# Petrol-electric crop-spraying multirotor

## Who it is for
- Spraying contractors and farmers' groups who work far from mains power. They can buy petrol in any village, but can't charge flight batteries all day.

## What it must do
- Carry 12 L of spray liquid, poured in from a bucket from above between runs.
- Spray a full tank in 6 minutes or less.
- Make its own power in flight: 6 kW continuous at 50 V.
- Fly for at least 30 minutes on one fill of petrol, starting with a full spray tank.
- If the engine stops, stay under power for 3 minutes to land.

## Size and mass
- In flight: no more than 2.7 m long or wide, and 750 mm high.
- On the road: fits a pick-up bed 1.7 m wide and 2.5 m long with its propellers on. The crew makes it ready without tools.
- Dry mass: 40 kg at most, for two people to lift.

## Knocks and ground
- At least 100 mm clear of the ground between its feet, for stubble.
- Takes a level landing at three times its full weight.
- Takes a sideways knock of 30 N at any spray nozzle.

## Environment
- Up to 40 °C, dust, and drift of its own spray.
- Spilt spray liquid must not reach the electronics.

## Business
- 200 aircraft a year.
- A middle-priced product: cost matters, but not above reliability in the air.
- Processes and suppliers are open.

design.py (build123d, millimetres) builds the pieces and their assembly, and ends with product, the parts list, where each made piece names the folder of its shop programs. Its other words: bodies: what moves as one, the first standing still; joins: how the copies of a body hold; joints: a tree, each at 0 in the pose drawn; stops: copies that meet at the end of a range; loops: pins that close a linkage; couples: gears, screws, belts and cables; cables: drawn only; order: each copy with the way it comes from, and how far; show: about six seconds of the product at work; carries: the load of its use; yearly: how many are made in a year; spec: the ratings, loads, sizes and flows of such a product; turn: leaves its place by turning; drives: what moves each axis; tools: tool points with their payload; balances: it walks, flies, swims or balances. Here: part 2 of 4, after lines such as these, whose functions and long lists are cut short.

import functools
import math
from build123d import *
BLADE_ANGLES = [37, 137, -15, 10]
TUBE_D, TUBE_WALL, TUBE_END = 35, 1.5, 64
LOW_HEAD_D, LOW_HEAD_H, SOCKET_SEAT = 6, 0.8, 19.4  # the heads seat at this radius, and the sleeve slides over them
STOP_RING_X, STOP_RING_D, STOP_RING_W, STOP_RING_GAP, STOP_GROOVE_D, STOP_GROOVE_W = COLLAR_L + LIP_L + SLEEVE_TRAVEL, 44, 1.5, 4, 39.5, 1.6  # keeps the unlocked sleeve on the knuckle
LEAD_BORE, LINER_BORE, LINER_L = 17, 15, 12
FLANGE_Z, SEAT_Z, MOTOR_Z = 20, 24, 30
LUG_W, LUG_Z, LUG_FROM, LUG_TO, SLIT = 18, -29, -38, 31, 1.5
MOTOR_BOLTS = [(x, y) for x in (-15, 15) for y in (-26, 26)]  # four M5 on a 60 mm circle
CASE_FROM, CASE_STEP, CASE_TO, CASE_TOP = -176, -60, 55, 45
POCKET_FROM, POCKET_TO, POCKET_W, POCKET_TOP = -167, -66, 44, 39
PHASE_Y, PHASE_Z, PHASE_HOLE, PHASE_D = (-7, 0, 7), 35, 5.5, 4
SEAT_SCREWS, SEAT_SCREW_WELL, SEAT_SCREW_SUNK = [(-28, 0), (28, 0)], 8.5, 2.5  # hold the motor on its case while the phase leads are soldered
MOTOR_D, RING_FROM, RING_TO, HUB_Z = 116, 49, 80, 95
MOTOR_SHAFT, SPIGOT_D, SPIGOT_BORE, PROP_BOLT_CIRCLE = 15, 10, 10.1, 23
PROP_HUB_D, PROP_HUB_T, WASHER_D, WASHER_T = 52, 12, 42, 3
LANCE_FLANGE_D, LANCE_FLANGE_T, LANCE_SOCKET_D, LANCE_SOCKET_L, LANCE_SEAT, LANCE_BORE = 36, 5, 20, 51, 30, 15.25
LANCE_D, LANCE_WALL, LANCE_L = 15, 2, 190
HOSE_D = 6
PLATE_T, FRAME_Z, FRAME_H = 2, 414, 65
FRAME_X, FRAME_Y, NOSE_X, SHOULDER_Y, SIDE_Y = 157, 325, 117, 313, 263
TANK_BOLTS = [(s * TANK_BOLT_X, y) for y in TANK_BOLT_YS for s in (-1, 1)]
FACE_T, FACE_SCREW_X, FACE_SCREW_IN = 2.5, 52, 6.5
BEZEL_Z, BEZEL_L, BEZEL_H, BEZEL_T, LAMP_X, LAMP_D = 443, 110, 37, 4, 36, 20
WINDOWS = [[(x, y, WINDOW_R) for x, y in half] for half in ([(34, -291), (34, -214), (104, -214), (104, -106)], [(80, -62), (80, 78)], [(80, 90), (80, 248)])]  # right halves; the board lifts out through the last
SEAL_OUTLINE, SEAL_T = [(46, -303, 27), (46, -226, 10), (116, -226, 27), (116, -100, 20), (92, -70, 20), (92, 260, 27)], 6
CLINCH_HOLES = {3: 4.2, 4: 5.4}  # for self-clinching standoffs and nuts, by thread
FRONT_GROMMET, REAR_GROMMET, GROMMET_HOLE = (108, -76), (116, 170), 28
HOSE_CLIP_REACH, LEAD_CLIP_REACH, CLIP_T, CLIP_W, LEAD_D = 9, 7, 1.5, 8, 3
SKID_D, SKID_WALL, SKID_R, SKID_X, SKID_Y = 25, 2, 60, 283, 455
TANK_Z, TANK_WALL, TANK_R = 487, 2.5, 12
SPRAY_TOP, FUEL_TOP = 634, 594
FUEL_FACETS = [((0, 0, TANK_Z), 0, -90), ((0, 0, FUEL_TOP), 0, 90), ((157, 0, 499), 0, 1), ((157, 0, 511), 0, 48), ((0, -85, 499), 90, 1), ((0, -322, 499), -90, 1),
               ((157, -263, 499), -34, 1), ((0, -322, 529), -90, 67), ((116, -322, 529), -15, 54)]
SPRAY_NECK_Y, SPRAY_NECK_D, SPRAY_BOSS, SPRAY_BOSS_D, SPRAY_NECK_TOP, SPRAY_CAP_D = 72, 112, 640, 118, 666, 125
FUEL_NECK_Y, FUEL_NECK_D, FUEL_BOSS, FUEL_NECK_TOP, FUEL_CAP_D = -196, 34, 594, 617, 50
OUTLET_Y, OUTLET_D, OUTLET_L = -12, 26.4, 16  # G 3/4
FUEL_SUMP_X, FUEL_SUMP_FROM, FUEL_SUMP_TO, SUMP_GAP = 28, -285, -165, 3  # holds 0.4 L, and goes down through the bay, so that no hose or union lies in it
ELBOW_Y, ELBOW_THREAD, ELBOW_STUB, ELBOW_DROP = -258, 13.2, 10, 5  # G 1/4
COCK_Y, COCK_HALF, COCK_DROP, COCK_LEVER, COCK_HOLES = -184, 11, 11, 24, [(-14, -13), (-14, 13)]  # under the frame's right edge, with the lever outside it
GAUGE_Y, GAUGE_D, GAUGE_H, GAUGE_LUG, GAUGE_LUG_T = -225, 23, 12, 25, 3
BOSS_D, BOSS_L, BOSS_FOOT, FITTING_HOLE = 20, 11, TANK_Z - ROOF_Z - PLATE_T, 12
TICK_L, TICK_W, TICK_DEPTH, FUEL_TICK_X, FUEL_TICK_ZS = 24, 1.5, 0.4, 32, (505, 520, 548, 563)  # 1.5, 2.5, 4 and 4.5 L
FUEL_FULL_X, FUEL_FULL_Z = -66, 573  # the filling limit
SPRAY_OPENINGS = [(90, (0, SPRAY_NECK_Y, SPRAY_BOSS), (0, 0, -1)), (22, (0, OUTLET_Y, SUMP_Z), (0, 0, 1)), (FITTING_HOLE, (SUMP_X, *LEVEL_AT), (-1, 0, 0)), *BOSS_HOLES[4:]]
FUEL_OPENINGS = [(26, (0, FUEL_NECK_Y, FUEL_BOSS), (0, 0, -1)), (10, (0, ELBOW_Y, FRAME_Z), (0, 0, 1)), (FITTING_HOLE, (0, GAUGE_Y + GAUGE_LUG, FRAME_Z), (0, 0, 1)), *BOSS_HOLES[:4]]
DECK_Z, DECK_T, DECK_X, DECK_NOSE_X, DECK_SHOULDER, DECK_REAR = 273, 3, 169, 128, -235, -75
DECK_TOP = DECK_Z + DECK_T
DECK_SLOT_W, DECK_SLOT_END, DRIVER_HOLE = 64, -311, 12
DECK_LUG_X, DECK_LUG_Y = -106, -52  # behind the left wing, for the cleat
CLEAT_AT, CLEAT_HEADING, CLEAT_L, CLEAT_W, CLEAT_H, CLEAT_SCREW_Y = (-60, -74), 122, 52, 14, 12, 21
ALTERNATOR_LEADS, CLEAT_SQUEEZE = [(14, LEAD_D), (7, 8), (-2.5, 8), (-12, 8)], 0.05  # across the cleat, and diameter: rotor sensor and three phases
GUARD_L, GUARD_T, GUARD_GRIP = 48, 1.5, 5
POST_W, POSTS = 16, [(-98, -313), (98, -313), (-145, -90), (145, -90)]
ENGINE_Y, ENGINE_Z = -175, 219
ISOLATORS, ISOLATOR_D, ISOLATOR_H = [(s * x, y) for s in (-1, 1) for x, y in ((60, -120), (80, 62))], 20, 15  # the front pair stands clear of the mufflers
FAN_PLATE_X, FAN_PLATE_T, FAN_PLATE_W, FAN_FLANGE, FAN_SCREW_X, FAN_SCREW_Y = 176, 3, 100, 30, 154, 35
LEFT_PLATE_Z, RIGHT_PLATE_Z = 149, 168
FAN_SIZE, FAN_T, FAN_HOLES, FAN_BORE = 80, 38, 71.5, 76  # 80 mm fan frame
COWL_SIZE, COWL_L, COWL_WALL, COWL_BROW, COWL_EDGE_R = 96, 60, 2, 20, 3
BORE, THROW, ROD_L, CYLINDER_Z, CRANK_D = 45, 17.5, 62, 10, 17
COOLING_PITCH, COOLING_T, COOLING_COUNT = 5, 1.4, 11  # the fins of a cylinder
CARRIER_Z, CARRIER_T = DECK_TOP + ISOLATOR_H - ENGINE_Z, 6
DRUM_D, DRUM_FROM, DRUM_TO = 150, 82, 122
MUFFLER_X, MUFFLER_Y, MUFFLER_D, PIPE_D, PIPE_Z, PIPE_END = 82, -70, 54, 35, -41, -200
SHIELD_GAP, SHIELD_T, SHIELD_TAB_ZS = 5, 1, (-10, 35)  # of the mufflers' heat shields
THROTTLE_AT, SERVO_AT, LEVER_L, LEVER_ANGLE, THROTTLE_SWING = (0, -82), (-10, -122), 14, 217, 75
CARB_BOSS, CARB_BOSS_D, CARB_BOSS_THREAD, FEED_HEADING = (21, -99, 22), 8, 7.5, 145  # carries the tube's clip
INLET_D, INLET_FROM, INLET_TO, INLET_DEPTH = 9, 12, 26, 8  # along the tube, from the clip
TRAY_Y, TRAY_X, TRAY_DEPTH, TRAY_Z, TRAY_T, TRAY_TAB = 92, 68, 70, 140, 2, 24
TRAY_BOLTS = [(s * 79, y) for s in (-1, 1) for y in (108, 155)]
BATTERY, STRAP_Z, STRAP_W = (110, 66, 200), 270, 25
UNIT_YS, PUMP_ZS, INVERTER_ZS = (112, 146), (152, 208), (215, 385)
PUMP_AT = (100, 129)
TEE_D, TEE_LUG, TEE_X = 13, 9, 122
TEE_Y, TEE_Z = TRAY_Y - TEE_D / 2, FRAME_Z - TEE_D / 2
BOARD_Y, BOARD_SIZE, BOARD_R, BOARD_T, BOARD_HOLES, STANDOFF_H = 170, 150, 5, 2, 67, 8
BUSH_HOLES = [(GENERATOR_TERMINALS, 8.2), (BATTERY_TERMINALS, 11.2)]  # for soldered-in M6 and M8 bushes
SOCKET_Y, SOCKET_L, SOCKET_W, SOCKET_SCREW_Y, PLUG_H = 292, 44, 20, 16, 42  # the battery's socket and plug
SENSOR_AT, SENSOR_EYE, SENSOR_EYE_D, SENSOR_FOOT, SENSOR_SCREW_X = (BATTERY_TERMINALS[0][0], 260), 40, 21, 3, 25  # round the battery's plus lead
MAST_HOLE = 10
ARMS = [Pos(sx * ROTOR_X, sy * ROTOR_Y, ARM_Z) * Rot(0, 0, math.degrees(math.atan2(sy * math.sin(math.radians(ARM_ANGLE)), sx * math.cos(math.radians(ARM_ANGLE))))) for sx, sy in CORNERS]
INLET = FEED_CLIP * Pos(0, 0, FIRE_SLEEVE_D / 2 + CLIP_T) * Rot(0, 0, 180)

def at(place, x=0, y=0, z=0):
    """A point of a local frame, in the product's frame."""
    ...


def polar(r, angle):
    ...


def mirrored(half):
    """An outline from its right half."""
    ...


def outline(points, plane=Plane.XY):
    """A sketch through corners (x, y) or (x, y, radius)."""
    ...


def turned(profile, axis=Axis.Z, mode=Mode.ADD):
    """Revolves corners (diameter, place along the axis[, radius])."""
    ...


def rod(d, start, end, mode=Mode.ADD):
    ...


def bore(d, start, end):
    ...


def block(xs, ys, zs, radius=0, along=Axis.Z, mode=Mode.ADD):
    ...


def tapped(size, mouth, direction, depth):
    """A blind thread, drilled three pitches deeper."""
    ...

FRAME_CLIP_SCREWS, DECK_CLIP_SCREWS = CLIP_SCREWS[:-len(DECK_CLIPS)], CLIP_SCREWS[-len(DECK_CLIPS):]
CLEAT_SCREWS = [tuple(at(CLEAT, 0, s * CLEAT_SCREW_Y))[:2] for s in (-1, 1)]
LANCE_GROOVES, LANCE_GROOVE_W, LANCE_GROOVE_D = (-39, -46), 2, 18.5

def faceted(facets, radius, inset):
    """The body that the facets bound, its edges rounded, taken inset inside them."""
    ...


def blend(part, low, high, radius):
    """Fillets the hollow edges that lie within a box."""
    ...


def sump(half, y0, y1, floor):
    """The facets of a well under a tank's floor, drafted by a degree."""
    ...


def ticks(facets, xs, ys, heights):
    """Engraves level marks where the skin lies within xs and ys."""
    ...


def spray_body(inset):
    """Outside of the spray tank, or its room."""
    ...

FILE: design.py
@functools.cache
def fuel_body(inset):
    with BuildPart() as body:
        add(faceted(FUEL_FACETS, TANK_R, inset))
        rod(FUEL_NECK_D - 2 * inset, (0, FUEL_NECK_Y, FUEL_TOP - 40), (0, FUEL_NECK_Y, FUEL_BOSS - inset))
        blend(body, (-30, FUEL_NECK_Y - 30, FUEL_TOP - 30), (30, FUEL_NECK_Y + 30, FUEL_BOSS - inset - 1), 1 + inset)
        add(faceted(sump(FUEL_SUMP_X, FUEL_SUMP_FROM, FUEL_SUMP_TO, FRAME_Z), TANK_R, inset))
        blend(body, (-50, FUEL_SUMP_FROM - 20, FRAME_Z - 1), (50, FUEL_SUMP_TO + 20, TANK_Z + 20), 1 + inset)
        if not inset:
            ticks(FUEL_FACETS, (FUEL_TICK_X, FUEL_TICK_X + TICK_L), (-FRAME_Y, FUEL_NECK_Y), FUEL_TICK_ZS)
            ticks(FUEL_FACETS, (FUEL_FULL_X, FUEL_FULL_X + TICK_L), (-FRAME_Y, FUEL_NECK_Y), [FUEL_FULL_Z])
    return body.part


def make_spray_tank():
    with BuildPart() as tank:
        add(spray_body(0))
        add(spray_body(TANK_WALL), mode=Mode.SUBTRACT)
        for d, mouth, inward in SPRAY_OPENINGS:
            bore(d, mouth, Vector(mouth) + Vector(inward) * 10)
    return tank.part


def make_fuel_tank():
    with BuildPart() as tank:
        add(fuel_body(0))
        add(fuel_body(TANK_WALL), mode=Mode.SUBTRACT)
        for d, mouth, inward in FUEL_OPENINGS:
            bore(d, mouth, Vector(mouth) + Vector(inward) * 10)
    return tank.part


def make_tank_seal():
    """Closed-cell NBR sponge, squeezed by a third: it keeps what is spilt on the top plate out of the electronics bay, which drains below"""
    with BuildPart() as seal:
        with BuildSketch():
            add(outline(mirrored(SEAL_OUTLINE)))
            for half in WINDOWS:
                add(outline(mirrored(half)), mode=Mode.SUBTRACT)
        extrude(amount=SEAL_T)
    return seal.part


# ---------------------------------------------------------------- what hangs under the frame
FAN_SCREWS = [(sx * FAN_SCREW_X, ENGINE_Y + sy * FAN_SCREW_Y) for sx in (-1, 1) for sy in (-1, 1)]


def make_engine_deck():
    """Open to the rear, so that it slides in between the engine's carrier and its cylinders."""
    half = [(DECK_NOSE_X, -FRAME_Y, 8), (DECK_X, DECK_SHOULDER, 8), (DECK_X, DECK_REAR, 8), (DECK_SLOT_W / 2, DECK_REAR, 8), (DECK_SLOT_W / 2, DECK_SLOT_END, 8)]
    lug = [(-DECK_SLOT_W / 2, DECK_LUG_Y, 8), (DECK_LUG_X, DECK_LUG_Y, 8), (DECK_LUG_X, DECK_REAR, 4)]
    with BuildPart() as deck:
        with BuildSketch():
            add(outline(mirrored(half)[:6] + lug + mirrored(half)[7:]))
            with Locations(*POSTS, *[(x, ENGINE_Y + y) for x, y in ISOLATORS]):
                Circle(5.5 / 2, mode=Mode.SUBTRACT)
            with Locations(*FAN_SCREWS, *CLEAT_SCREWS):
                Circle(4.5 / 2, mode=Mode.SUBTRACT)
            with Locations(*DECK_CLIP_SCREWS):
                Circle(3.4 / 2, mode=Mode.SUBTRACT)
            with Locations(*TANK_BOLTS[:4]):  # the fuel tank's screws and their key pass here
                Circle(DRIVER_HOLE / 2, mode=Mode.SUBTRACT)
            with Locations((-95, ENGINE_Y), (95, ENGINE_Y)):  # the cooling air leaves here
                RectangleRounded(76, 76, 12, mode=Mode.SUBTRACT)
        extrude(amount=DECK_T)
    return deck.part


def make_lead_cleat():
    """One of two like halves, under its parting face. They grip the alternator's leads, which run along x, 8 above the deck"""
    end = CLEAT_W / 2
    with BuildPart() as cleat:
        block((-end, end), (-CLEAT_L / 2, CLEAT_L / 2), (-CLEAT_H, 0), 3)
        for y, d in ALTERNATOR_LEADS:
            grip = d * (1 - CLEAT_SQUEEZE)
            with Locations((0, y)):
                add(revolved([(0, -end), (grip + 0.6, -end), (grip, 2 - end), (grip, end - 2), (grip + 0.6, end), (0, end)], Axis.X), mode=Mode.SUBTRACT)
        with GridLocations(0, 2 * CLEAT_SCREW_Y, 1, 2):
            Hole(4.5 / 2)
    return cleat.part


POST_L, POST_THREAD = FRAME_Z - DECK_TOP, 14


def make_deck_post():
    with BuildPart() as post:
        with BuildSketch():
            Rectangle(POST_W, POST_W)
        extrude(amount=POST_L)
        tapped(5, (0, 0, 0), (0, 0, 1), POST_THREAD)
        tapped(5, (0, 0, POST_L), (0, 0, -1), POST_THREAD)
    return post.part


def fan_plate(bottom):
    """About the fan's axis, on the plate's outer face; the flange lies on the deck."""
    t, top = FAN_PLATE_T, DECK_TOP + FAN_PLATE_T - ENGINE_Z
    with BuildPart() as plate:
        angle = [(0, bottom - ENGINE_Z), (0, top, 2 * t), (-FAN_FLANGE, top), (-FAN_FLANGE, top - t), (-t, top - t, t), (-t, bottom - ENGINE_Z)]
        extrude(outline(angle, Plane.XZ), FAN_PLATE_W / 2, both=True)
        fillet(plate.edges().filter_by(Axis.X).group_by(Axis.Z)[0] + plate.edges().filter_by(Axis.Z).group_by(Axis.X)[0], 4)
        with BuildSketch(Plane.YZ):
            Circle(FAN_BORE / 2)
            with GridLocations(FAN_HOLES, FAN_HOLES, 2, 2):
                Circle(4.5 / 2)
        extrude(amount=-t, mode=Mode.SUBTRACT)
        for y in (-FAN_SCREW_Y, FAN_SCREW_Y):
            bore(4.5, (FAN_SCREW_X - FAN_PLATE_X, y, top - t), (FAN_SCREW_X - FAN_PLATE_X, y, top))
    return plate.part


def make_left_fan_plate():
    return fan_plate(LEFT_PLATE_Z)


def make_right_fan_plate():
    return fan_plate(RIGHT_PLATE_Z)


COWL_SEAT = FAN_T + 4


def cowl_body(inset):
    """Along z from the plate outward, with y up; wells lead the screws down to the fan's frame. The wall keeps its thickness round the edges of the lid."""
    half = COWL_SIZE / 2 - inset
    with BuildPart() as body:
        with BuildSketch():
            RectangleRounded(2 * half, 2 * half, 5 - inset)
        extrude(amount=COWL_L - inset, taper=1)
        brow = [(0, COWL_L - inset), (half - 1, COWL_L - inset, COWL_BROW - inset), (half + 1, 20), (half + 5, 20), (half + 5, COWL_L + 5), (0, COWL_L + 5)]
        extrude(outline(brow, Plane.YZ), COWL_SIZE, both=True, mode=Mode.SUBTRACT)
        seat = FAN_T if inset else COWL_SEAT
        with Locations((0, 0, seat)), GridLocations(FAN_HOLES, FAN_HOLES, 2, 2):
            Cone(4.2 + inset, 4.8 + inset, COWL_L - FAN_T, align=(Align.CENTER, Align.CENTER, Align.MIN), mode=Mode.SUBTRACT)
        lid = body.faces().filter_by(lambda face: face.area > half**2 / 2 and face.center().Z > COWL_SEAT)
        fillet([e for e in lid.edges() if e.geom_type != GeomType.LINE or e.center().Y < 0], COWL_EDGE_R - inset)
    return body.part


def cowl_openings():
    with BuildPart() as openings:
        with BuildSketch(Plane.XY.offset(COWL_L - COWL_WALL)):  # the fan's inlet
            with Locations((0, -8)), GridLocations(0, 9, 1, 8):
                SlotOverall(54, 6)
        extrude(amount=COWL_WALL)
        with Locations((0, 0, (FAN_T + COWL_SEAT) / 2)), GridLocations(FAN_HOLES, FAN_HOLES, 2, 2):
            Cylinder(4.5 / 2, COWL_SEAT - FAN_T)
    return openings.part


def make_fan_cowl():
    with BuildPart() as cowl:
        add(cowl_body(0))
        add(cowl_body(COWL_WALL), mode=Mode.SUBTRACT)
        add(cowl_openings(), mode=Mode.SUBTRACT)
    return cowl.part


TRAY_FLOOR_X, TRAY_SIDE_FROM, TRAY_TAB_FROM, STRAP_SLOT_X = 60, TRAY_Z + 2 * TRAY_T, TRAY_Y + 9, 56
TRAY_WINDOW_ZS, TRAY_WINDOW = (180, 228, 312, 364), (84, 32)
TRAY_SIDE_HOLES = {1: [(y, z) for z in PUMP_ZS for y in UNIT_YS], -1: [(y, z) for z in INVERTER_ZS for y in UNIT_YS]}


def make_battery_tray():
    """A slotted channel that hangs behind the sump, open to the rear."""
    t, rear = TRAY_T, TRAY_Y + TRAY_DEPTH
    with BuildPart() as tray:
        channel = mirrored([(TRAY_X, TRAY_Y, 2 * t), (TRAY_X, rear), (TRAY_X - t, rear), (TRAY_X - t, TRAY_Y + t, t)])
        extrude(outline(channel, Plane.XY.offset(TRAY_SIDE_FROM)), FRAME_Z - 2 * t - TRAY_SIDE_FROM, dir=(0, 0, 1))
        floor = [(TRAY_Y, TRAY_SIDE_FROM + 1), (TRAY_Y, TRAY_Z, 2 * t), (rear, TRAY_Z), (rear, TRAY_Z + t), (TRAY_Y + t, TRAY_Z + t, t), (TRAY_Y + t, TRAY_SIDE_FROM + 1)]
        extrude(outline(floor, Plane.YZ), TRAY_FLOOR_X, both=True)
        for s in (-1, 1):
            tab = [(TRAY_X - t, FRAME_Z - 3 * t), (TRAY_X - t, FRAME_Z, 2 * t), (TRAY_X + TRAY_TAB, FRAME_Z), (TRAY_X + TRAY_TAB, FRAME_Z - t), (TRAY_X, FRAME_Z - t, t), (TRAY_X, FRAME_Z - 3 * t)]
            extrude(outline([(s * x, *more) for x, *more in tab], Plane.XZ.offset(-TRAY_TAB_FROM)), rear - TRAY_TAB_FROM, dir=(0, 1, 0))
            for y, z in TRAY_SIDE_HOLES[s]:
                bore(CLINCH_HOLES[4], (s * TRAY_X, y, z), (s * (TRAY_X - t), y, z))
        with BuildSketch(Plane.XZ.offset(-TRAY_Y)):
            with Locations(*[(0, z) for z in TRAY_WINDOW_ZS]):
                SlotOverall(*TRAY_WINDOW)
            with Locations((-STRAP_SLOT_X, STRAP_Z), (STRAP_SLOT_X, STRAP_Z)):
                SlotOverall(STRAP_W + 6, 4, rotation=90)
            with Locations((TEE_LUG, TEE_Z - TEE_LUG)):
                Circle(3.4 / 2)
        extrude(amount=-t, mode=Mode.SUBTRACT)
        for x, y in TRAY_BOLTS:
            bore(4.5, (x, y, FRAME_Z - t), (x, y, FRAME_Z))
    return tray.part


def make_distribution_board():
    """The bare board; once fitted it is varnished against damp, which is left out"""
    with BuildPart() as board:
        with BuildSketch():
            RectangleRounded(BOARD_SIZE, BOARD_SIZE, BOARD_R)
            with GridLocations(2 * BOARD_HOLES, 2 * BOARD_HOLES, 2, 2):
                Circle(3.2 / 2, mode=Mode.SUBTRACT)
            for terminals, d in BUSH_HOLES:
                with Locations(*terminals):
                    Circle(d / 2, mode=Mode.SUBTRACT)
        extrude(amount=BOARD_T)
    return board.part


# ---------------------------------------------------------------- standard parts
def screw(d, length, head, key, sunk):
    """The shank points to -z; head: its corners from the rim up."""
    with BuildPart() as part:
        turned([(0, -length), (0.76 * d, -length), (d, 0.12 * d - length), (d, 0), *head, (0, head[-1][1])])
        with BuildSketch(Plane.XY.offset(head[-1][1])):
            RegularPolygon(key / 2, 6, major_radius=False)
        extrude(amount=-sunk, mode=Mode.SUBTRACT)
    return part.part


def make_cap_screw(d, length):
    across, key = {3: (5.5, 2.5), 4: (7, 3), 5: (8.5, 4)}[d]
    return screw(d, length, [(across, 0), (across, 0.9 * d), (0.9 * across, d)], key, 0.55 * d)


def make_button_screw(d, length):
    return screw(d, length, [(1.9 * d, 0), (1.9 * d, 0.08 * d), (1.5 * d, 0.35 * d), (0.85 * d, 0.55 * d)], {3: 2, 4: 2.5, 5: 3}[d], 0.35 * d)


def make_low_screw():
    """M3 x 4 with an ultra-low head."""
    return screw(3, 4, [(LOW_HEAD_D, 0), (LOW_HEAD_D, LOW_HEAD_H - 0.2), (LOW_HEAD_D - 0.6, LOW_HEAD_H)], 1.5, 1.5)


def make_tapping_screw():
    with BuildPart() as part:
        turned([(0, -9.5), (0.6, -9.5), (2.9, -7.2), (2.9, 0), (5.5, 0), (5.5, 1.4), (3.6, 2.4), (0, 2.4)])
    return part.part


def make_dowel(d, length):
    with BuildPart() as dowel:
        Cylinder(d / 2, length, align=(Align.CENTER, Align.CENTER, Align.MIN))
        chamfer(dowel.edges().filter_by(GeomType.CIRCLE), d / 10)
    return dowel.part


def revolved(profile, axis=Axis.Z):
    with BuildPart() as part:
        turned(profile, axis)
    return part.part


def make_ring(inner, outer, length):
    return revolved([(inner, 0), (outer, 0), (outer, length), (inner, length)])

def make_stop_ring():
    with BuildPart() as ring:
        add(make_ring(STOP_GROOVE_D, STOP_RING_D, STOP_RING_W))
        block((0, STOP_RING_D), (-STOP_RING_GAP / 2, STOP_RING_GAP / 2), (0, STOP_RING_W), mode=Mode.SUBTRACT)
    return ring.part


def make_clinch_nut(d, across):
    return revolved([(d, -0.9), (CLINCH_HOLES[d], -0.9), (CLINCH_HOLES[d], 0), (across, 0), (across, 2), (d, 2)])


def make_nut(d, flats, high, collar=0):
    """With a collar, it has a nylon insert."""
    with BuildPart() as nut:
        with BuildSketch():
            RegularPolygon(flats / 2, 6, major_radius=False)
        extrude(amount=high)
        if collar:
            turned([(0, high), (0.94 * flats, high), (0.8 * flats, high + collar), (0, high + collar)])
        Hole(d / 2)
    return nut.part


def make_o_ring(inner, cord):
    with BuildPart() as ring:
        Torus((inner + cord) / 2, cord / 2)
    return ring.part


def make_grommet():
    return revolved([(22, -2), (30, -2), (32, 0), (GROMMET_HOLE, 0), (GROMMET_HOLE, PLATE_T), (34, PLATE_T), (34, PLATE_T + 2), (22, PLATE_T + 2)])


def make_mast_grommet():
    """Slit, so that it goes round the receiver's lead after the plug has passed"""
    lip = MAST_HOLE + 2.5
    return revolved([(LEAD_D, -1.5), (lip, -1.5), (lip, 0), (MAST_HOLE, 0), (MAST_HOLE, PLATE_T), (lip, PLATE_T), (lip, PLATE_T + 1.5), (LEAD_D, PLATE_T + 1.5)])


def make_skid_plug():
    """Closes a tube's end"""
    seat = SKID_D - 2 * SKID_WALL + 0.6
    return revolved([(0, -3), (SKID_D - 1, -3, 1), (SKID_D - 1, 0), (seat, 0), (seat, 11), (seat - 1.5, 12), (seat - 4, 12), (seat - 4, 0), (0, 0)], Axis.X)


def make_harness_grommet():
    """Keeps an arm's leads off the edge of the stub; they slide through it as the arm folds"""
    seat = TUBE_D - 2 * TUBE_WALL + 0.6
    return revolved([(LEAD_BORE + 1, -2), (TUBE_D - 1, -2), (TUBE_D - 1, 0), (seat, 0), (seat, 7), (seat - 2, 8), (LEAD_BORE, 8), (LEAD_BORE, -1)], Axis.X)


def make_lead_liner():
    """Lines the leads' way through the hinge; it is pressed in along x up to its flange, and its mouth is rounded"""
    return revolved([(LINER_BORE, -1, 0.5), (23, -1), (23, 0), (LEAD_BORE + 0.04, 0), (LEAD_BORE + 0.04, LINER_L), (LINER_BORE, LINER_L, 0.8)], Axis.X)


def make_clip(d, reach):
    """A cushioned P-clip on z = 0, for a hose or lead along x; its screw stands at y = reach"""
    with BuildPart() as clip:
        block((-CLIP_W / 2, CLIP_W / 2), (0, reach + CLIP_W / 2), (0, CLIP_T))
        block((-CLIP_W / 2, CLIP_W / 2), (-d / 2 - CLIP_T, d / 2 + CLIP_T), (0, d + 2 * CLIP_T), d / 2 + 1, Axis.X)
        bore(d, (-CLIP_W, 0, d / 2 + CLIP_T), (CLIP_W, 0, d / 2 + CLIP_T))
        bore(3.4, (0, reach, 0), (0, reach, CLIP_T))
    return clip.part


def make_edge_guard():
    """Along x, on an edge of the deck, which lies at y < 0; its lips pinch the sheet"""
    half, gap = DECK_T / 2 + GUARD_T, DECK_T / 2 - 0.1
    with BuildPart() as guard:
        channel = [(-GUARD_GRIP, -half), (GUARD_T, -half, GUARD_T), (GUARD_T, half, GUARD_T), (-GUARD_GRIP, half), (-GUARD_GRIP, gap), (0, gap), (0, -gap), (-GUARD_GRIP, -gap)]
        extrude(outline(channel, Plane.YZ), GUARD_L / 2, both=True)
    return guard.part


def make_tank_boss():
    """A blind plug with a brass thread, spin-welded into a tank's floor; its flange stands on the top plate"""
    pilot = FITTING_HOLE - 0.2
    return revolved([(5, -BOSS_FOOT), (BOSS_D, -BOSS_FOOT), (BOSS_D, 0), (pilot, 0), (pilot, BOSS_L, 1), (0, BOSS_L), (0, BOSS_L - 2), (5, BOSS_L - 2)])


def make_isolator():
    with BuildPart() as isolator:
        turned([(0, 0), (ISOLATOR_D, 0), (ISOLATOR_D, ISOLATOR_H), (0, ISOLATOR_H)])
        bore(5, (0, 0, 0), (0, 0, 6.5))
        bore(5, (0, 0, ISOLATOR_H), (0, 0, ISOLATOR_H - 6.5))
    return isolator.part


def make_toggle_switch():
    with BuildPart() as switch:
        block((-6.5, 6.5), (-4, 4), (-13, -FACE_T))
        block((-5, 5), (-0.4, 0.4), (-18, -13))
        turned([(0, -FACE_T), (6, -FACE_T), (6, 6), (2.7, 6), (3.2, 15, 1), (0, 15)])
    return switch.part


def band(circles, width):
    """A cable tie of 1 mm, drawn round circles (x, y, diameter), along z."""
    def hull(grow):
        with BuildSketch() as sketch:
            for x, y, d in circles:
                with Locations((x, y)):
                    Circle(d / 2 + grow)
            (x0, y0, d0), (x1, y1, d1) = circles
            heading, spread = math.degrees(math.atan2(y1 - y0, x1 - x0)), math.degrees(math.acos((d0 - d1) / 2 / math.hypot(x1 - x0, y1 - y0)))
            touch = lambda x, y, d, s: (x + polar(d / 2 + grow, heading + s * spread)[0], y + polar(d / 2 + grow, heading + s * spread)[1])
            Polygon(touch(*circles[0], -1), touch(*circles[1], -1), touch(*circles[1], 1), touch(*circles[0], 1), align=None)
        return sketch.sketch
    with BuildPart() as tie:
        extrude(hull(1), width / 2, both=True)
        extrude(hull(0), width, both=True, mode=Mode.SUBTRACT)
    return tie.part


HOSE_OFFSET = (TUBE_D + HOSE_D) / 2 + 0.1


def make_hose_tie():
    return band([(0, 0, TUBE_D), (HOSE_OFFSET, 0, HOSE_D + 0.2)], 4)


def make_lance_tie():
    """Lies in a groove of the lance's socket, with its head on +x."""
    with BuildPart() as tie:
        add(make_ring(LANCE_GROOVE_D, LANCE_SOCKET_D + 1, LANCE_GROOVE_W))
        block((LANCE_SOCKET_D / 2 + 0.1, LANCE_SOCKET_D / 2 + 4), (-2, 2), (-1, LANCE_GROOVE_W + 1), 0.5)
    return tie.part


def make_post_tie():
    """Round a rear post and the lead that runs down its back."""
    half = POST_W / 2
    def loop(grow):
        side, back = half + grow, half + LEAD_D + 0.2 + grow
        return outline(mirrored([(side, -side), (side, half + grow / 2), (LEAD_D / 2, back)]))
    with BuildPart() as tie:
        extrude(loop(1), 1.5, both=True)
        extrude(loop(0), 3, both=True, mode=Mode.SUBTRACT)
    return tie.part


# ---------------------------------------------------------------- rotor drive: outrunner of 36 slots and 42 poles, in the arm's frame
MOTOR_BEARING_ZS, MOTOR_TOWER_D = (36, 70), 36


def make_motor_base():
    with BuildPart() as base:
        turned([(24, MOTOR_Z), (76, MOTOR_Z), (76, 35), (92, 35), (MOTOR_D, 44), (MOTOR_D, RING_FROM - 0.6), (MOTOR_D - 4, RING_FROM - 0.6), (MOTOR_D - 4, 45), (88, 38), (70, 38), (70, 41),
                (MOTOR_TOWER_D, 41), (MOTOR_TOWER_D, 77), (28, 77), (28, 70), (25, 70), (25, 43), (28, 43), (28, 36), (28, 32), (24, 32)])
        with BuildSketch(Plane.XY.offset(34)):
            with PolarLocations(50, 14):
                SlotOverall(15, 5, rotation=90)
        extrude(amount=12, mode=Mode.SUBTRACT)
        block((CASE_STEP, -36), (-11, 11), (MOTOR_Z, 44), mode=Mode.SUBTRACT)
        for x, y in MOTOR_BOLTS:
            bore(5, (x, y, MOTOR_Z), (x, y, 41))
        for x, y in SEAT_SCREWS:
            bore(4, (x, y, MOTOR_Z), (x, y, 41))
    return base.part


def make_motor_boot():
    with BuildPart() as boot:
        block((CASE_STEP + 0.3, -36), (-11, 11), (MOTOR_Z + 0.2, 44))
        for y in PHASE_Y:
            bore(PHASE_D + 0.4, (CASE_STEP, y, PHASE_Z), (-44, y, PHASE_Z))
    return boot.part


def wound_stator(bore_d, yoke_d, outer_d, slots, z0, z1, coil):
    """A lamination stack on a hub with a thin solid web, with a coil on each tooth."""
    with BuildPart() as stator:
        turned([(bore_d, z0), (bore_d + 5, z0), (bore_d + 5, z0 + 8), (yoke_d - 6, z0 + 8), (yoke_d - 6, z0), (yoke_d, z0), (yoke_d, z1), (yoke_d - 6, z1), (yoke_d - 6, z0 + 11),
                (bore_d + 5, z0 + 11), (bore_d + 5, z1), (bore_d, z1)])
        with BuildSketch(Plane.XY.offset(z0 - 2)):
            with PolarLocations((yoke_d + outer_d) / 4 - 0.5, slots):
                Rectangle((outer_d - yoke_d) / 2 + 0.5, coil)
        extrude(amount=z1 - z0 + 4)
    return stator.part


def make_motor_stator():
    return wound_stator(MOTOR_TOWER_D, 82, 105, 36, 54, 75, 6)


def magnet_ring(outer_d, inner_d, poles, z0, z1, wide):
    with BuildPart() as ring:
        with BuildSketch(Plane.XY.offset(z0)):
            Circle(outer_d / 2)
            Circle(outer_d / 2 - 2.5, mode=Mode.SUBTRACT)
        extrude(amount=z1 - z0)
        with BuildSketch(Plane.XY.offset(z0 + 4)):
            with PolarLocations((outer_d + inner_d) / 4 - 0.75, poles):
                Rectangle((outer_d - inner_d) / 2 - 1.5, wide)
        extrude(amount=z1 - z0 - 8)
    return ring.part


def make_motor_ring():
    return magnet_ring(MOTOR_D, 106, 42, RING_FROM, RING_TO, 6.4)


def make_motor_bell():
    """Top plate and shaft, with the clip under the lower bearing."""
    with BuildPart() as bell:
        turned([(0, 33), (MOTOR_SHAFT, 33), (MOTOR_SHAFT, 34.4), (19, 34.4), (19, 35.9), (MOTOR_SHAFT - 0.03, 35.9), (MOTOR_SHAFT - 0.03, 77.05), (19, 77.05), (19, 82), (44, 82), (76, 85), (MOTOR_D - 8, 82), (MOTOR_D - 8, RING_TO),
                (MOTOR_D, RING_TO), (MOTOR_D, 83), (MOTOR_D - 6, 85), (78, 88), (74, 92), (PROP_HUB_D, 93), (PROP_HUB_D, HUB_Z), (SPIGOT_D, HUB_Z), (SPIGOT_D, HUB_Z + 7), (SPIGOT_D - 2, HUB_Z + 8), (0, HUB_Z + 8)])
        with BuildSketch(Plane.XY.offset(RING_TO)):
            with PolarLocations(46, 8):
                SlotOverall(24, 9, rotation=90)
        extrude(amount=12, mode=Mode.SUBTRACT)
        with Locations((0, 0, HUB_Z)), PolarLocations(PROP_BOLT_CIRCLE / 2, 4, 45):
            Hole(4 / 2, 12)
    return bell.part


ESC_Z = POCKET_TOP - 11


def make_speed_controller():
    with BuildPart() as module:
        block((POCKET_FROM + 1, POCKET_TO - 12), (1 - POCKET_W / 2, POCKET_W / 2 - 1), (ESC_Z, POCKET_TOP), 6)
    return module.part


def make_navigation_lamp():
    return revolved([(0, 0), (TUBE_D, 0), (TUBE_D, 1.6), (10, 1.6), (10, 5, 3), (0, 5)], Axis.X)


# ---------------------------------------------------------------- spray fittings
LANCE_TOP = LUG_Z - LANCE_SOCKET_L + LANCE_SEAT
VALVE_Z, TIP_SEAT, BARB_L = -23, -52, 10


def fluted(d, z0, z1, count, flute, plane=Plane.XY):
    """Finger grooves round a cap."""
    with BuildSketch() as grooves:
        with PolarLocations(d / 2 + flute / 4, count):
            Circle(flute / 2)
    extrude(plane.offset(z0) * grooves.sketch, z1 - z0, dir=plane.z_dir, mode=Mode.SUBTRACT)


def make_nozzle_body():
    """About the lance's end; the diaphragm valve against dripping points along x."""
    with BuildPart() as body:
        turned([(LANCE_D + 0.2, 26), (19, 26), (19, -7), (16, -8), (16, -36), (20, -36), (20, -40), (18, -40), (18, TIP_SEAT), (8, TIP_SEAT), (8, -30), (3, -30), (3, BARB_L), (4, BARB_L), (5, BARB_L - 4), (4.4, BARB_L - 4), (4.4, 0), (LANCE_D + 0.2, 0)])
        with BuildPart(mode=Mode.PRIVATE) as valve:
            turned([(0, 5), (23, 5), (23, 12), (35, 12, 2), (35, 27, 3), (17, 28), (15, 40, 3), (0, 40)], Axis.X)
            fluted(35, 12, 28, 6, 9, Plane.YZ)
        with Locations((0, 0, VALVE_Z)):
            add(valve.part)
    return body.part


def make_nozzle_cap():
    with BuildPart() as cap:
        turned([(18, 8), (29, 8, 1.5), (28, -6), (19, -15), (9, -20), (1.5, -20), (1.5, -16), (8, -12), (8, 0), (18, 0)])
        fluted(29, -12, 8, 8, 4)
    return cap.part


def make_union():
    """A push-in union for 6 mm hose, along z."""
    half = [(10, 20), (11, 18), (9, 17), (13, 16, 1), (13, 5, 1), (9, 2)]
    return revolved([(HOSE_D, 20), *half, *[(d, -z, *r) for d, z, *r in reversed(half)], (HOSE_D, -20)])


def make_tee():
    """A push-in tee that runs along x, with its branch on +y and a lug for an M3 screw between them."""
    with BuildPart() as tee:
        rod(TEE_D - 0.4, (-20, 0, 0), (20, 0, 0))
        rod(TEE_D - 0.8, (0, 0, 0), (0, 20, 0))
        block((0, TEE_LUG + 4), (0, TEE_LUG + 4), (-TEE_D / 2, TEE_D / 2), 4)
        bore(3.3, (TEE_LUG, TEE_LUG, -TEE_D), (TEE_LUG, TEE_LUG, TEE_D))
        bore(HOSE_D, (-20, 0, 0), (20, 0, 0))
        bore(HOSE_D - 0.2, (0, 0, 0), (0, 12, 0))
        bore(HOSE_D, (0, 8, 0), (0, 20, 0))
    return tee.part


def make_flow_meter():
    """Along y, with a pad above."""
    with BuildPart() as meter:
        block((-15, 15), (-15, 15), (-10, 14), 8)
        rod(13, (0, -28, 0), (0, 28, 0))
        bore(HOSE_D, (0, -28, 0), (0, 28, 0))
    return meter.part


def make_weld_fitting(hole, flange, thread, length):
    """A threaded stub that is spin-welded onto a tank; its pilot stands in the hole."""
    return revolved([(hole - 4, -TANK_WALL), (hole - 0.2, -TANK_WALL), (hole - 0.2, 0), (flange, 0), (flange, 1.5), (thread, 1.5), (thread, length), (hole - 4, length)])


def make_spray_neck():
    length = SPRAY_NECK_TOP - SPRAY_BOSS
    with BuildPart() as neck:
        add(make_weld_fitting(SPRAY_OPENINGS[0][0], SPRAY_NECK_D + 1, SPRAY_NECK_D, length))
        bore(SPRAY_NECK_D - 9, (0, 0, 3), (0, 0, length))
    return neck.part


def make_spray_cap():
    """Over the neck's end; a vent valve sits in its middle."""
    with BuildPart() as cap:
        turned([(4, 0), (SPRAY_NECK_D, 0), (SPRAY_NECK_D, -24), (SPRAY_CAP_D, -24), (SPRAY_CAP_D, -20), (SPRAY_CAP_D - 3, -19), (SPRAY_CAP_D - 4, 6, 4), (20, 6), (20, 4), (4, 4)])
        with BuildSketch(Plane.XY.offset(-21)):
            with PolarLocations(SPRAY_CAP_D / 2 - 2.5, 12):
                SlotOverall(9, 5, rotation=90)
        extrude(amount=22)
    return cap.part


def make_fuel_cap():
    with BuildPart() as cap:
        turned([(2, 0), (FUEL_NECK_D, 0), (FUEL_NECK_D, -21), (FUEL_CAP_D, -21, 2), (FUEL_CAP_D, 4, 2), (FUEL_CAP_D - 20, 5), (FUEL_CAP_D - 22, 7), (2, 7)])
        fluted(FUEL_CAP_D, -21, 7, 8, 11)
    return cap.part


def make_strainer():
    """Screws onto the sump's outlet; its hose socket points along x."""
    with BuildPart() as strainer:
        turned([(OUTLET_D, 12), (36, 12, 1), (36, -30, 6), (0, -30), (0, -27), (20, -27), (20, 0), (OUTLET_D, 0)])
        rod(16, (12, 0, -18), (32, 0, -18))
        bore(12, (22, 0, -18), (32, 0, -18))
        bore(8, (0, 0, -18), (32, 0, -18))
    return strainer.part


STEM_D = 8


def make_tank_bush():
    """Goes into a tank's wall from -z. Hole and stem squeeze its wall by a fifth, and its lip holds it in"""
    return revolved([(STEM_D - 0.4, -3), (18, -3), (18, 0), (FITTING_HOLE + 0.6, 0), (FITTING_HOLE + 0.6, 3), (FITTING_HOLE + 2, 3), (FITTING_HOLE - 1, 5), (STEM_D - 0.4, 5)])


def make_level_switch():
    """Pushed into the tank bush up to its collar; a bead behind the bush holds it, and its lead plugs into its outer end"""
    return revolved([(0, -5), (8, -5), (8, -4.5), (14, -4.5), (14, -3), (STEM_D, -3), (STEM_D, 5), (STEM_D + 1, 5), (STEM_D - 1, 6.5), (STEM_D - 1, 45), (0, 45)])


def make_fuel_elbow():
    """Its swivel nut screws onto the sump's outlet, and the hose is locked in the push-in collet on +x"""
    with BuildPart() as elbow:
        turned([(0, -6), (12.4, -6, 2), (12.4, ELBOW_DROP - 2), (19, ELBOW_DROP - 2), (19, ELBOW_DROP + 8), (ELBOW_THREAD, ELBOW_DROP + 8), (ELBOW_THREAD, ELBOW_DROP), (4, ELBOW_DROP), (4, -2), (0, -2)])
        rod(9.6, (3, 0, 0), (20, 0, 0))
        bore(3.8, (0, 0, 0), (10, 0, 0))
        bore(HOSE_D, (10, 0, 0), (20, 0, 0))
    return elbow.part


def make_fuel_cock():
    """An angle cock about its plug, which lies along x. Petrol comes in on -x and leaves on -y, through push-in collets; its flange is screwed under the frame"""
    with BuildPart() as cock:
        block((-COCK_HALF, COCK_HALF), (-9, 9), (-9, COCK_DROP), 2)
        block((-19, 5), (-18, 18), (COCK_DROP - 2, COCK_DROP), 4)
        rod(12, (0, 0, 0), (-27, 0, 0))
        rod(12, (0, 0, 0), (0, -25, 0))
        block((COCK_HALF - 2, COCK_HALF + 3), (-7.5, -5), (3, 6))
        block((COCK_HALF - 2, COCK_HALF + 3), (3, 6), (-8, -5))
        for mouth in (Vector(-27, 0, 0), Vector(0, -25, 0)):
            bore(4, (0, 0, 0), mouth)
            bore(HOSE_D, mouth - mouth.normalized() * 12, mouth)
        bore(9.05, (-6, 0, 0), (COCK_HALF, 0, 0))
        with Locations(*[(x, y, COCK_DROP) for x, y in COCK_HOLES]):
            Hole(3.4 / 2, 2)
    return cock.part


def make_fuel_cock_lever():
    """The plug, bored at a right angle. Its lever lies along the outlet when open and hangs down when shut, 65 outside the alternator's fan"""
    with BuildPart() as plug:
        rod(9, (-5.9, 0, 0), (COCK_HALF + 10, 0, 0))
        block((COCK_HALF + 0.1, COCK_HALF + 9), (-COCK_LEVER, 2), (-3, 3), 1.5)
        bore(4, (-6, 0, 0), (2.5, 0, 0))
        bore(3.8, (0, 0, 0), (0, -5, 0))
    return plug.part


def make_fuel_gauge():
    """Sounds the petrol's depth through the sump's floor, against which its lug is screwed to a boss"""
    with BuildPart() as gauge:
        turned([(0, 0), (GAUGE_D, 0), (GAUGE_D, -GAUGE_H, 2), (0, -GAUGE_H)])
        with BuildSketch(Plane.XY.offset(-BOSS_FOOT)):
            with Locations((0, GAUGE_LUG / 2)):
                SlotCenterToCenter(GAUGE_LUG, 14, rotation=90)
            with Locations((0, GAUGE_LUG)):
                Circle(5.5 / 2, mode=Mode.SUBTRACT)
        extrude(amount=-GAUGE_LUG_T)
    return gauge.part


def make_fuel_filter():
    return revolved([(HOSE_D, 30), (10, 30), (10, 17), (24, 16, 2), (24, -10), (27, -10), (27, -14), (12, -18), (10, -30), (HOSE_D, -30)])


PUMP_HEAD, PUMP_TOP = (145, 190), 222


def make_pump_body():
    """Diaphragm head with two check valves, crank housing, and the motor's stator"""
    x, y = PUMP_AT
    with BuildPart() as pump:
        block((x - 25, x + 25), (y - 12, y + 12), PUMP_HEAD, 4)
        block((TRAY_X, TRAY_X + 4), (UNIT_YS[0] - 7, UNIT_YS[1] + 7), (PUMP_ZS[0] - 7, PUMP_ZS[1] + 7), 4, Axis.X)
        block((TRAY_X, x), (y - 10, y + 10), (PUMP_HEAD[0] + 15, PUMP_TOP - 22))
        rod(24, (x, y, PUMP_HEAD[1]), (x, y, PUMP_TOP))
        rod(37, (x, y, PUMP_TOP - 4), (x, y, PUMP_TOP + 14))
        rod(16, (x, y - 36, 171), (x, y + 36, 171))
        bore(12, (x, y - 36, 171), (x, y - 24, 171))
        bore(HOSE_D, (x, y + 36, 171), (x, y + 24, 171))
        bore(6, (x, y, PUMP_HEAD[1] - 8), (x, y, PUMP_TOP + 14))
        bore(13, (x, y, PUMP_HEAD[1] - 8), (x, y, PUMP_HEAD[1] - 1))
        for y, z in TRAY_SIDE_HOLES[1]:
            bore(4.5, (TRAY_X, y, z), (TRAY_X + 4, y, z))
    return pump.part


def make_pump_rotor():
    with BuildPart() as rotor:
        low = PUMP_HEAD[1] - 7.9 - PUMP_TOP
        turned([(0, low), (5.95, low), (5.95, 14.1), (12, 14.1), (12, 16), (38, 16), (38, -3), (44, -3), (44, 19, 2), (0, 19)])
        rod(9.5, (1.5, 0, low), (1.5, 0, low + 6.8))
    return rotor.part


# ---------------------------------------------------------------- generator set: opposed two-stroke twin of 111 cc under its alternator
CASE_HALF, PAD_X, HEAD_X, ROOM_Z = 44, 40, 106, 27
CARB_FROM, CARB_TO, THROAT_D, LEVER_Z = -44, -108, 22, 46


@functools.cache
def crankcase():
    with BuildPart() as case:
        turned([(0, -CASE_HALF), (76, -CASE_HALF, 5), (76, CASE_HALF), (48, CASE_HALF + 4), (48, CARRIER_Z), (0, CARRIER_Z)])
        block((-PAD_X, PAD_X), (-32, 32), (-42, 42))
        block((-23, 23), (CARB_FROM, 0), (-23, 23))
        block((-20, 20), (0, 39), (-25, 25))
        turned([(0, -41), (20, -41), (20, -37), (35, -37), (35, -ROOM_Z), (62, -ROOM_Z), (62, ROOM_Z), (35, ROOM_Z), (35, 37), (30, 37), (30, CARRIER_Z), (0, CARRIER_Z)], mode=Mode.SUBTRACT)
        for s in (-1, 1):
            bore(BORE + 1, (s * 20, 0, -s * CYLINDER_Z), (s * PAD_X, 0, -s * CYLINDER_Z))
        bore(THROAT_D, (0, 0, 0), (0, CARB_FROM, 0))
    return case.part


def crankcase_half(keep):
    with BuildPart() as half:
        add(crankcase())
        split(bisect_by=Plane.XY, keep=keep)
    return half.part


def make_upper_crankcase():
    return crankcase_half(Keep.TOP)


def make_lower_crankcase():
    return crankcase_half(Keep.BOTTOM)


def make_cylinder():
    """Along x, with its exhaust toward -y. Its fins, 0.11 m2, run along head and barrel, so that the fan blows between them."""
    fins = [(k - (COOLING_COUNT - 1) / 2) * COOLING_PITCH for k in range(COOLING_COUNT)]
    with BuildPart() as cylinder:
        for middle in fins:
            across = (middle - COOLING_T / 2, middle + COOLING_T / 2)
            block((54, HEAD_X + 14), (-38, 38), across)
            block((54, HEAD_X + 14), across, (fins[-1], 38))
            block((54, HEAD_X + 14), across, (-38, fins[0]))
        bore(24, (HEAD_X, 0, 0), (HEAD_X + 14, 0, 0))
        block((PAD_X, PAD_X + 6), (-32, 32), (-32, 32), 8, Axis.X)
        rod(BORE + 8, (PAD_X, 0, 0), (HEAD_X, 0, 0))
        block((MUFFLER_X - 11, MUFFLER_X + 11), (-41, 0), (-15, 15))
        bore(BORE, (PAD_X, 0, 0), (101, 0, 0))
        bore(14, (MUFFLER_X, 0, 0), (MUFFLER_X, -41, 0))
        bore(10, (100, 0, 0), (HEAD_X, 0, 0))
    return cylinder.part


def make_spark_plug():
    """With its screened cap, whose outlet points down."""
    with BuildPart() as plug:
        turned([(0, 101), (10, 101), (10, HEAD_X), (16, HEAD_X), (16, 116), (11, 116), (11, 126), (16, 126), (16, 151, 4), (0, 151)], Axis.X)
        rod(11, (144, 0, 0), (144, 0, -28))
    return plug.part


def make_crankshaft():
    with BuildPart() as shaft:
        for z0, z1 in ((-26.9, -16), (-4, 4), (16, 26.9)):
            rod(52, (0, 0, z0), (0, 0, z1))
        rod(CRANK_D - 0.03, (0, 0, -39), (0, 0, -20))
        turned([(0, 20), (CRANK_D - 0.03, 20), (CRANK_D - 0.03, DRUM_TO - 6), (CRANK_D - 3, DRUM_TO + 21), (10, DRUM_TO + 21), (10, 160), (17, 160), (17, 168), (10, 171), (0, 171)])
        for s in (-1, 1):
            rod(14, (0, s * THROW, -s * CYLINDER_Z - 6), (0, s * THROW, -s * CYLINDER_Z + 6))
    return shaft.part


def make_connecting_rod():
    with BuildPart() as link:
        with BuildSketch():
            Circle(12)
            Rectangle(ROD_L, 10, align=(Align.MIN, Align.CENTER))
            with Locations((ROD_L, 0)):
                Circle(8.5)
                Circle(10.05 / 2, mode=Mode.SUBTRACT)
            Circle(14.05 / 2, mode=Mode.SUBTRACT)
        extrude(amount=5.9, both=True)
    return link.part


def make_piston():
    """About its pin, the crown on +x."""
    with BuildPart() as piston:
        turned([(0, 20), (BORE - 0.08, 20), (BORE - 0.08, 17), (BORE - 3, 17), (BORE - 3, 15.5), (BORE - 0.08, 15.5), (BORE - 0.08, -16), (BORE - 5, -16), (BORE - 8, 14), (0, 14)], Axis.X)
        rod(10, (0, 0, -20), (0, 0, 20))
        for s in (-1, 1):
            rod(16, (0, 0, s * 6.1), (0, 0, s * 20))
    return piston.part


def make_engine_carrier():
    """Stands on the isolators; carries the stator's tower and the servo."""
    top = CARRIER_Z + CARRIER_T
    with BuildPart() as carrier:
        with BuildSketch(Plane.XY.offset(CARRIER_Z)):
            Circle(42)
            for x, y in ISOLATORS:
                SlotCenterPoint((x / 2, y / 2), (x, y), 24)
            Rectangle(26, -SERVO_AT[1] - 10, align=(Align.CENTER, Align.MAX))
            with Locations(*ISOLATORS):
                Circle(5.5 / 2, mode=Mode.SUBTRACT)
        extrude(amount=CARRIER_T)
        rod(40, (0, 0, top), (0, 0, 112))
        bore(22, (0, 0, CARRIER_Z), (0, 0, 112))
    return carrier.part


def make_alternator_stator():
    return wound_stator(40, 96, 136, 24, 89, 110, 10)


def make_alternator_drum():
    with BuildPart() as drum:
        add(magnet_ring(DRUM_D, 137, 28, DRUM_FROM, DRUM_TO - 5, 12))
        turned([(DRUM_D - 1, DRUM_FROM), (DRUM_D + 4, DRUM_FROM), (DRUM_D + 4, DRUM_FROM + 2), (DRUM_D - 1, DRUM_FROM + 3)])
        turned([(CRANK_D - 0.03, DRUM_TO - 6), (DRUM_D - 5, DRUM_TO - 4), (DRUM_D - 5, DRUM_TO - 5), (DRUM_D, DRUM_TO - 5), (DRUM_D, DRUM_TO, 4), (44, DRUM_TO), (44, DRUM_TO + 4), (24, DRUM_TO + 4),
                (24, DRUM_TO + 21), (CRANK_D - 3, DRUM_TO + 21)])
        with BuildSketch(Plane.XY.offset(DRUM_TO + 4)):
            with PolarLocations(17, 6):
                Circle(3.5)
        extrude(amount=8)
        with Locations((0, 0, DRUM_TO)), PolarLocations(44, 6):
            Hole(12, 8)
    return drum.part


def make_alternator_fan():
    with BuildPart() as vane:
        for r, chord, angle in ((10, 14, 35), (45, 24, 22), (92, 13, 12)):
            with BuildSketch(Plane.YZ.offset(r)):
                Ellipse(chord / 2, 1.5, rotation=angle)
        loft()
    with BuildPart() as fan:
        turned([(10, DRUM_TO + 21), (34, DRUM_TO + 21), (34, 160), (10, 160)])
        with Locations((0, 0, 152)), PolarLocations(0, 4, 10):
            add(vane.part)
    return fan.part


def muffler_shield(x):
    """Round the can's front and over the pipe; open toward the cylinder, for the cooling air"""
    with BuildPart() as shield:
        for gap, mode in ((SHIELD_GAP + SHIELD_T, Mode.ADD), (SHIELD_GAP, Mode.SUBTRACT)):
            rod(MUFFLER_D + 2 * gap, (x, MUFFLER_Y, PIPE_Z), (x, MUFFLER_Y, 49), mode)
            rod(PIPE_D + 2 * gap, (x, MUFFLER_Y, PIPE_Z), (x, PIPE_END, PIPE_Z), mode)
        block((x - MUFFLER_D, x + MUFFLER_D), (MUFFLER_Y, 0), (PIPE_Z, 49), mode=Mode.SUBTRACT)
        block((x - MUFFLER_D, x + MUFFLER_D), (PIPE_END, MUFFLER_Y), (PIPE_Z - PIPE_D, PIPE_Z), mode=Mode.SUBTRACT)
    return shield.part


def muffler(side):
    """With its heat shield, which stands off on small tabs"""
    x, z = side * MUFFLER_X, -side * CYLINDER_Z
    tab = MUFFLER_D / 2 + SHIELD_GAP + 0.3
    with BuildPart() as can:
        rod(MUFFLER_D, (x, MUFFLER_Y, -61), (x, MUFFLER_Y, 49))
        rod(PIPE_D, (x, MUFFLER_Y, PIPE_Z), (x, PIPE_END, PIPE_Z))
        block((x - 11, x + 11), (MUFFLER_Y, -41), (z - 15, z + 15))
        for height in SHIELD_TAB_ZS:
            block((x - tab, x + tab), (MUFFLER_Y - 6, MUFFLER_Y), (height, height + 2))
        block((x - 1, x + 1), (PIPE_END + 10, PIPE_END + 18), (PIPE_Z, PIPE_Z + PIPE_D / 2 + SHIELD_GAP + 0.3))
        add(muffler_shield(x))
        bore(MUFFLER_D - 2.4, (x, MUFFLER_Y, -60), (x, MUFFLER_Y, 48))
        bore(PIPE_D - 2.4, (x, MUFFLER_Y, PIPE_Z), (x, PIPE_END, PIPE_Z))
        bore(14, (x, MUFFLER_Y, z), (x, -41, z))
        for height in (z - 21, z + 23) if side < 0 else ():
            bore(9, (x + 9, MUFFLER_Y, height), (x + 9, MUFFLER_Y - MUFFLER_D, height))
    return can.part


def make_left_muffler():
    return muffler(-1)


def make_right_muffler():
    return muffler(1)


def make_carburettor():
    """Its push-in inlet and a tapped boss for the feed tube's clip stand on top, behind the air filter"""
    x, y, z = CARB_BOSS
    with BuildPart() as carb:
        block((-23, 23), (CARB_FROM - 16, CARB_FROM), (-23, 23), 4, Axis.Y)
        block((-20, 20), (CARB_TO, CARB_FROM), (-20, 20), 4, Axis.Y)
        rod(10, (*THROTTLE_AT, 0), (*THROTTLE_AT, LEVER_Z - 0.1))
        rod(INLET_D, at(INLET, INLET_FROM), at(INLET, INLET_TO))
        rod(INLET_D + 1, at(INLET, INLET_TO, 0, -INLET_D), at(INLET, INLET_TO, 0, INLET_D / 2 + 1))
        rod(CARB_BOSS_D, (x, y, z - 14), CARB_BOSS)
        block((-24, -6), (-104, -84), (-48, -20), 3)
        bore(THROAT_D, (0, CARB_TO, 0), (0, CARB_FROM, 0))
        bore(5.05, (*THROTTLE_AT, -17), (*THROTTLE_AT, LEVER_Z))
        bore(HOSE_D, at(INLET, INLET_FROM), at(INLET, INLET_FROM + INLET_DEPTH))
        tapped(3, CARB_BOSS, (0, 0, -1), CARB_BOSS_THREAD)
    return carb.part


def make_air_filter():
    with BuildPart() as element:
        turned([(THROAT_D, 0), (44, 0), (44, 30), (81, 30, 2), (81, 37), (72, 37), (48, 90), (54, 90), (52, 97, 2), (42, 97), (42, 95), (0, 95), (0, 88), (40, 88), (60, 40), (THROAT_D, 34)])
        with BuildPart(mode=Mode.PRIVATE) as pleat:
            extrude(outline([(34, 36), (40, 36), (27, 91), (22, 91)], Plane.XZ), 1.1, both=True)
        with PolarLocations(0, 32):
            add(pleat.part)
    return element.part


def lever():
    """With the pin for the link under its end."""
    x, y = polar(LEVER_L, LEVER_ANGLE)
    with BuildPart() as arm:
        with BuildSketch(Plane.XY.offset(LEVER_Z)):
            SlotCenterPoint((x / 2, y / 2), (x, y), 8)
        extrude(amount=3)
        with Locations((x, y)):
            add(revolved([(0, LEVER_Z), (3, LEVER_Z), (3, LEVER_Z - 2.3), (5, LEVER_Z - 2.3), (5, LEVER_Z - 3.5), (0, LEVER_Z - 3.5)]))
    return arm.part


def make_throttle():
    with BuildPart() as throttle:
        add(lever())
        rod(5, (0, 0, -16.9), (0, 0, LEVER_Z))
        Cylinder(THROAT_D / 2 - 0.3, 1, rotation=(90, -10, 0))
    return throttle.part


def make_servo_case():
    with BuildPart() as servo:
        block((-10, 30), (-10, 10), (55, 92), 2)
        block((-17, 37), (-9, 9), (CARRIER_Z + 2, CARRIER_Z + 4.5), 2)
        block((3, 17), (-9, -2), (92, 96), 2)
        bore(6.05, (0, 0, 55), (0, 0, 62))
    return servo.part


def make_servo_horn():
    with BuildPart() as horn:
        add(lever())
        rod(6, (0, 0, LEVER_Z), (0, 0, 61.9))
    return horn.part


def make_throttle_link():
    with BuildPart() as link:
        with BuildSketch(Plane.XY.offset(LEVER_Z - 2.15)):
            SlotCenterPoint([(a + b) / 2 for a, b in zip(THROTTLE_AT, SERVO_AT)], THROTTLE_AT, 6)
            with Locations(THROTTLE_AT, SERVO_AT):
                Circle(3.1 / 2, mode=Mode.SUBTRACT)
        extrude(amount=2)
    return link.part


def make_box(x, y, z, radius=3):
    """A potted or cased unit, standing on z = 0."""
    with BuildPart() as unit:
        block((-x / 2, x / 2), (-y / 2, y / 2), (0, z), radius)
    return unit.part


def make_generator_controller():
    """The inverter that cranks the engine and then rectifies, with the throttle governor, in a finned case"""
    y0, y1, (z0, z1) = TRAY_Y + 6, TRAY_Y + TRAY_DEPTH - 2, INVERTER_ZS
    with BuildPart() as unit:
        block((-TRAY_X - 4, -TRAY_X), (y0 + 4, y1 - 4), (z0 - 7, z1 + 7), 4, Axis.X)
        block((-TRAY_X - 32, -TRAY_X - 1), (y0, y1), (z0 + 10, z1 - 10))
        for k in range(8):
            block((-TRAY_X - 46, -TRAY_X - 32), (y0 + 8.6 * k, y0 + 8.6 * k + 1.8), (z0 + 10, z1 - 10))
        for y, z in TRAY_SIDE_HOLES[-1]:
            bore(4.5, (-TRAY_X, y, z), (-TRAY_X - 4, y, z))
    return unit.part


def make_fan_frame():
    with BuildPart() as frame:
        block((-FAN_SIZE / 2, FAN_SIZE / 2), (-FAN_SIZE / 2, FAN_SIZE / 2), (0, FAN_T), 4)
        bore(FAN_BORE, (0, 0, 0), (0, 0, FAN_T))
        with BuildSketch():
            Circle(18)
            Rectangle(FAN_BORE + 2, 4)
            Rectangle(4, FAN_BORE + 2)
        extrude(amount=4)
        rod(28, (0, 0, 0), (0, 0, 30))
        bore(4.05, (0, 0, 4), (0, 0, 30))
        with Locations((0, 0, FAN_T)), GridLocations(FAN_HOLES, FAN_HOLES, 2, 2):
            Hole(4.5 / 2)
    return frame.part


def make_fan_impeller():
    with BuildPart() as impeller:
        turned([(0, 5), (4, 5), (4, 30.1), (30, 30.1), (30, 6), (36, 6), (36, 35, 3), (0, 35)])
        with Locations((0, 0, 20)), PolarLocations(26.5, 5):
            Box(19, 24, 1.5, rotation=(50, 0, 0))
    return impeller.part

# ---------------------------------------------------------------- battery and avionics
def make_battery_strap():
    x, rear = BATTERY[0] / 2, TRAY_Y + TRAY_T + BATTERY[1]
    with BuildPart() as strap:
        block((-x - 1.5, x + 1.5), (TRAY_Y - 1.5, rear + 1.5), (-STRAP_W / 2, STRAP_W / 2), 2)
        block((-x, x), (TRAY_Y, rear), (-STRAP_W, STRAP_W), 0.5, mode=Mode.SUBTRACT)
        block((-18, 18), (rear + 1, rear + 7), (-STRAP_W / 2 - 3, STRAP_W / 2 + 3), 2)
    return strap.part


def make_battery_socket():
    x, y = SOCKET_L / 2, SOCKET_W / 2
    with BuildPart() as socket:
        block((-x - 2, x + 2), (-SOCKET_SCREW_Y - 5, SOCKET_SCREW_Y + 5), (-3, 0), 4)
        block((-x, x), (-y, y), (-14, 14), 3)
        block((2 - x, x - 2), (2 - y, y - 2), (-14, -2), 2, mode=Mode.SUBTRACT)
        with GridLocations(0, 2 * SOCKET_SCREW_Y, 1, 2):
            Hole(3.4 / 2)
    return socket.part


def make_battery_plug():
    x, y = SOCKET_L / 2, SOCKET_W / 2
    with BuildPart() as plug:
        block((1.98 - x, x - 1.98), (1.98 - y, y - 1.98), (-14, -3), 2)
        block((-x, x), (-y, y), (-PLUG_H, -14), 3)
    return plug.part


def make_current_sensor():
    """A split core that closes round a lead along y."""
    with BuildPart() as sensor:
        block((-20, 20), (-8, 8), (0, SENSOR_EYE + 18), 2, Axis.Y)
        block((-SENSOR_SCREW_X - 4, SENSOR_SCREW_X + 4), (-8, 8), (0, SENSOR_FOOT), 3)
        bore(SENSOR_EYE_D, (0, -8, SENSOR_EYE), (0, 8, SENSOR_EYE))
        with GridLocations(2 * SENSOR_SCREW_X, 0, 2, 1):
            Hole(3.4 / 2)
    return sensor.part


def make_head_lamp():
    """Pushed into the panel from outside, along -z."""
    return revolved([(0, -16), (LAMP_D, -16), (LAMP_D, 0), (LAMP_D + 2, 0), (LAMP_D + 2, 1), (LAMP_D - 2, 1), (LAMP_D - 6, 2.5), (0, 2.5)])


def make_camera():
    return revolved([(0, -24), (LAMP_D, -24), (LAMP_D, 0), (LAMP_D + 2, 0), (LAMP_D + 2, 1.5), (12, 1.5), (11, 0), (7, 0), (4, 0.8), (0, 0.8)])


def make_satellite_receiver():
    return revolved([(0, 0), (56, 0), (56, 13, 6), (0, 16)])


def make_aerial():
    """On an SMA bulkhead, 1/4-36."""
    return revolved([(0, -8), (6.35, -8), (6.35, 0), (10, 0), (10, 18), (7, 20), (6, 62, 2), (0, 62)])


def make_standby_battery():
    with BuildPart() as pack:
        block((-BATTERY[0] / 2, BATTERY[0] / 2), (-BATTERY[1] / 2, BATTERY[1] / 2), (0, BATTERY[2]), 4, Axis.X)
    return pack.part


# ---------------------------------------------------------------- places
ALONG_X, ALONG_Y = Rot(0, 90, 0), Rot(-90, 0, 0)
ROTORS = [Pos(arm.position) * Rot(0, 0, angle) for arm, angle in zip(ARMS, BLADE_ANGLES)]
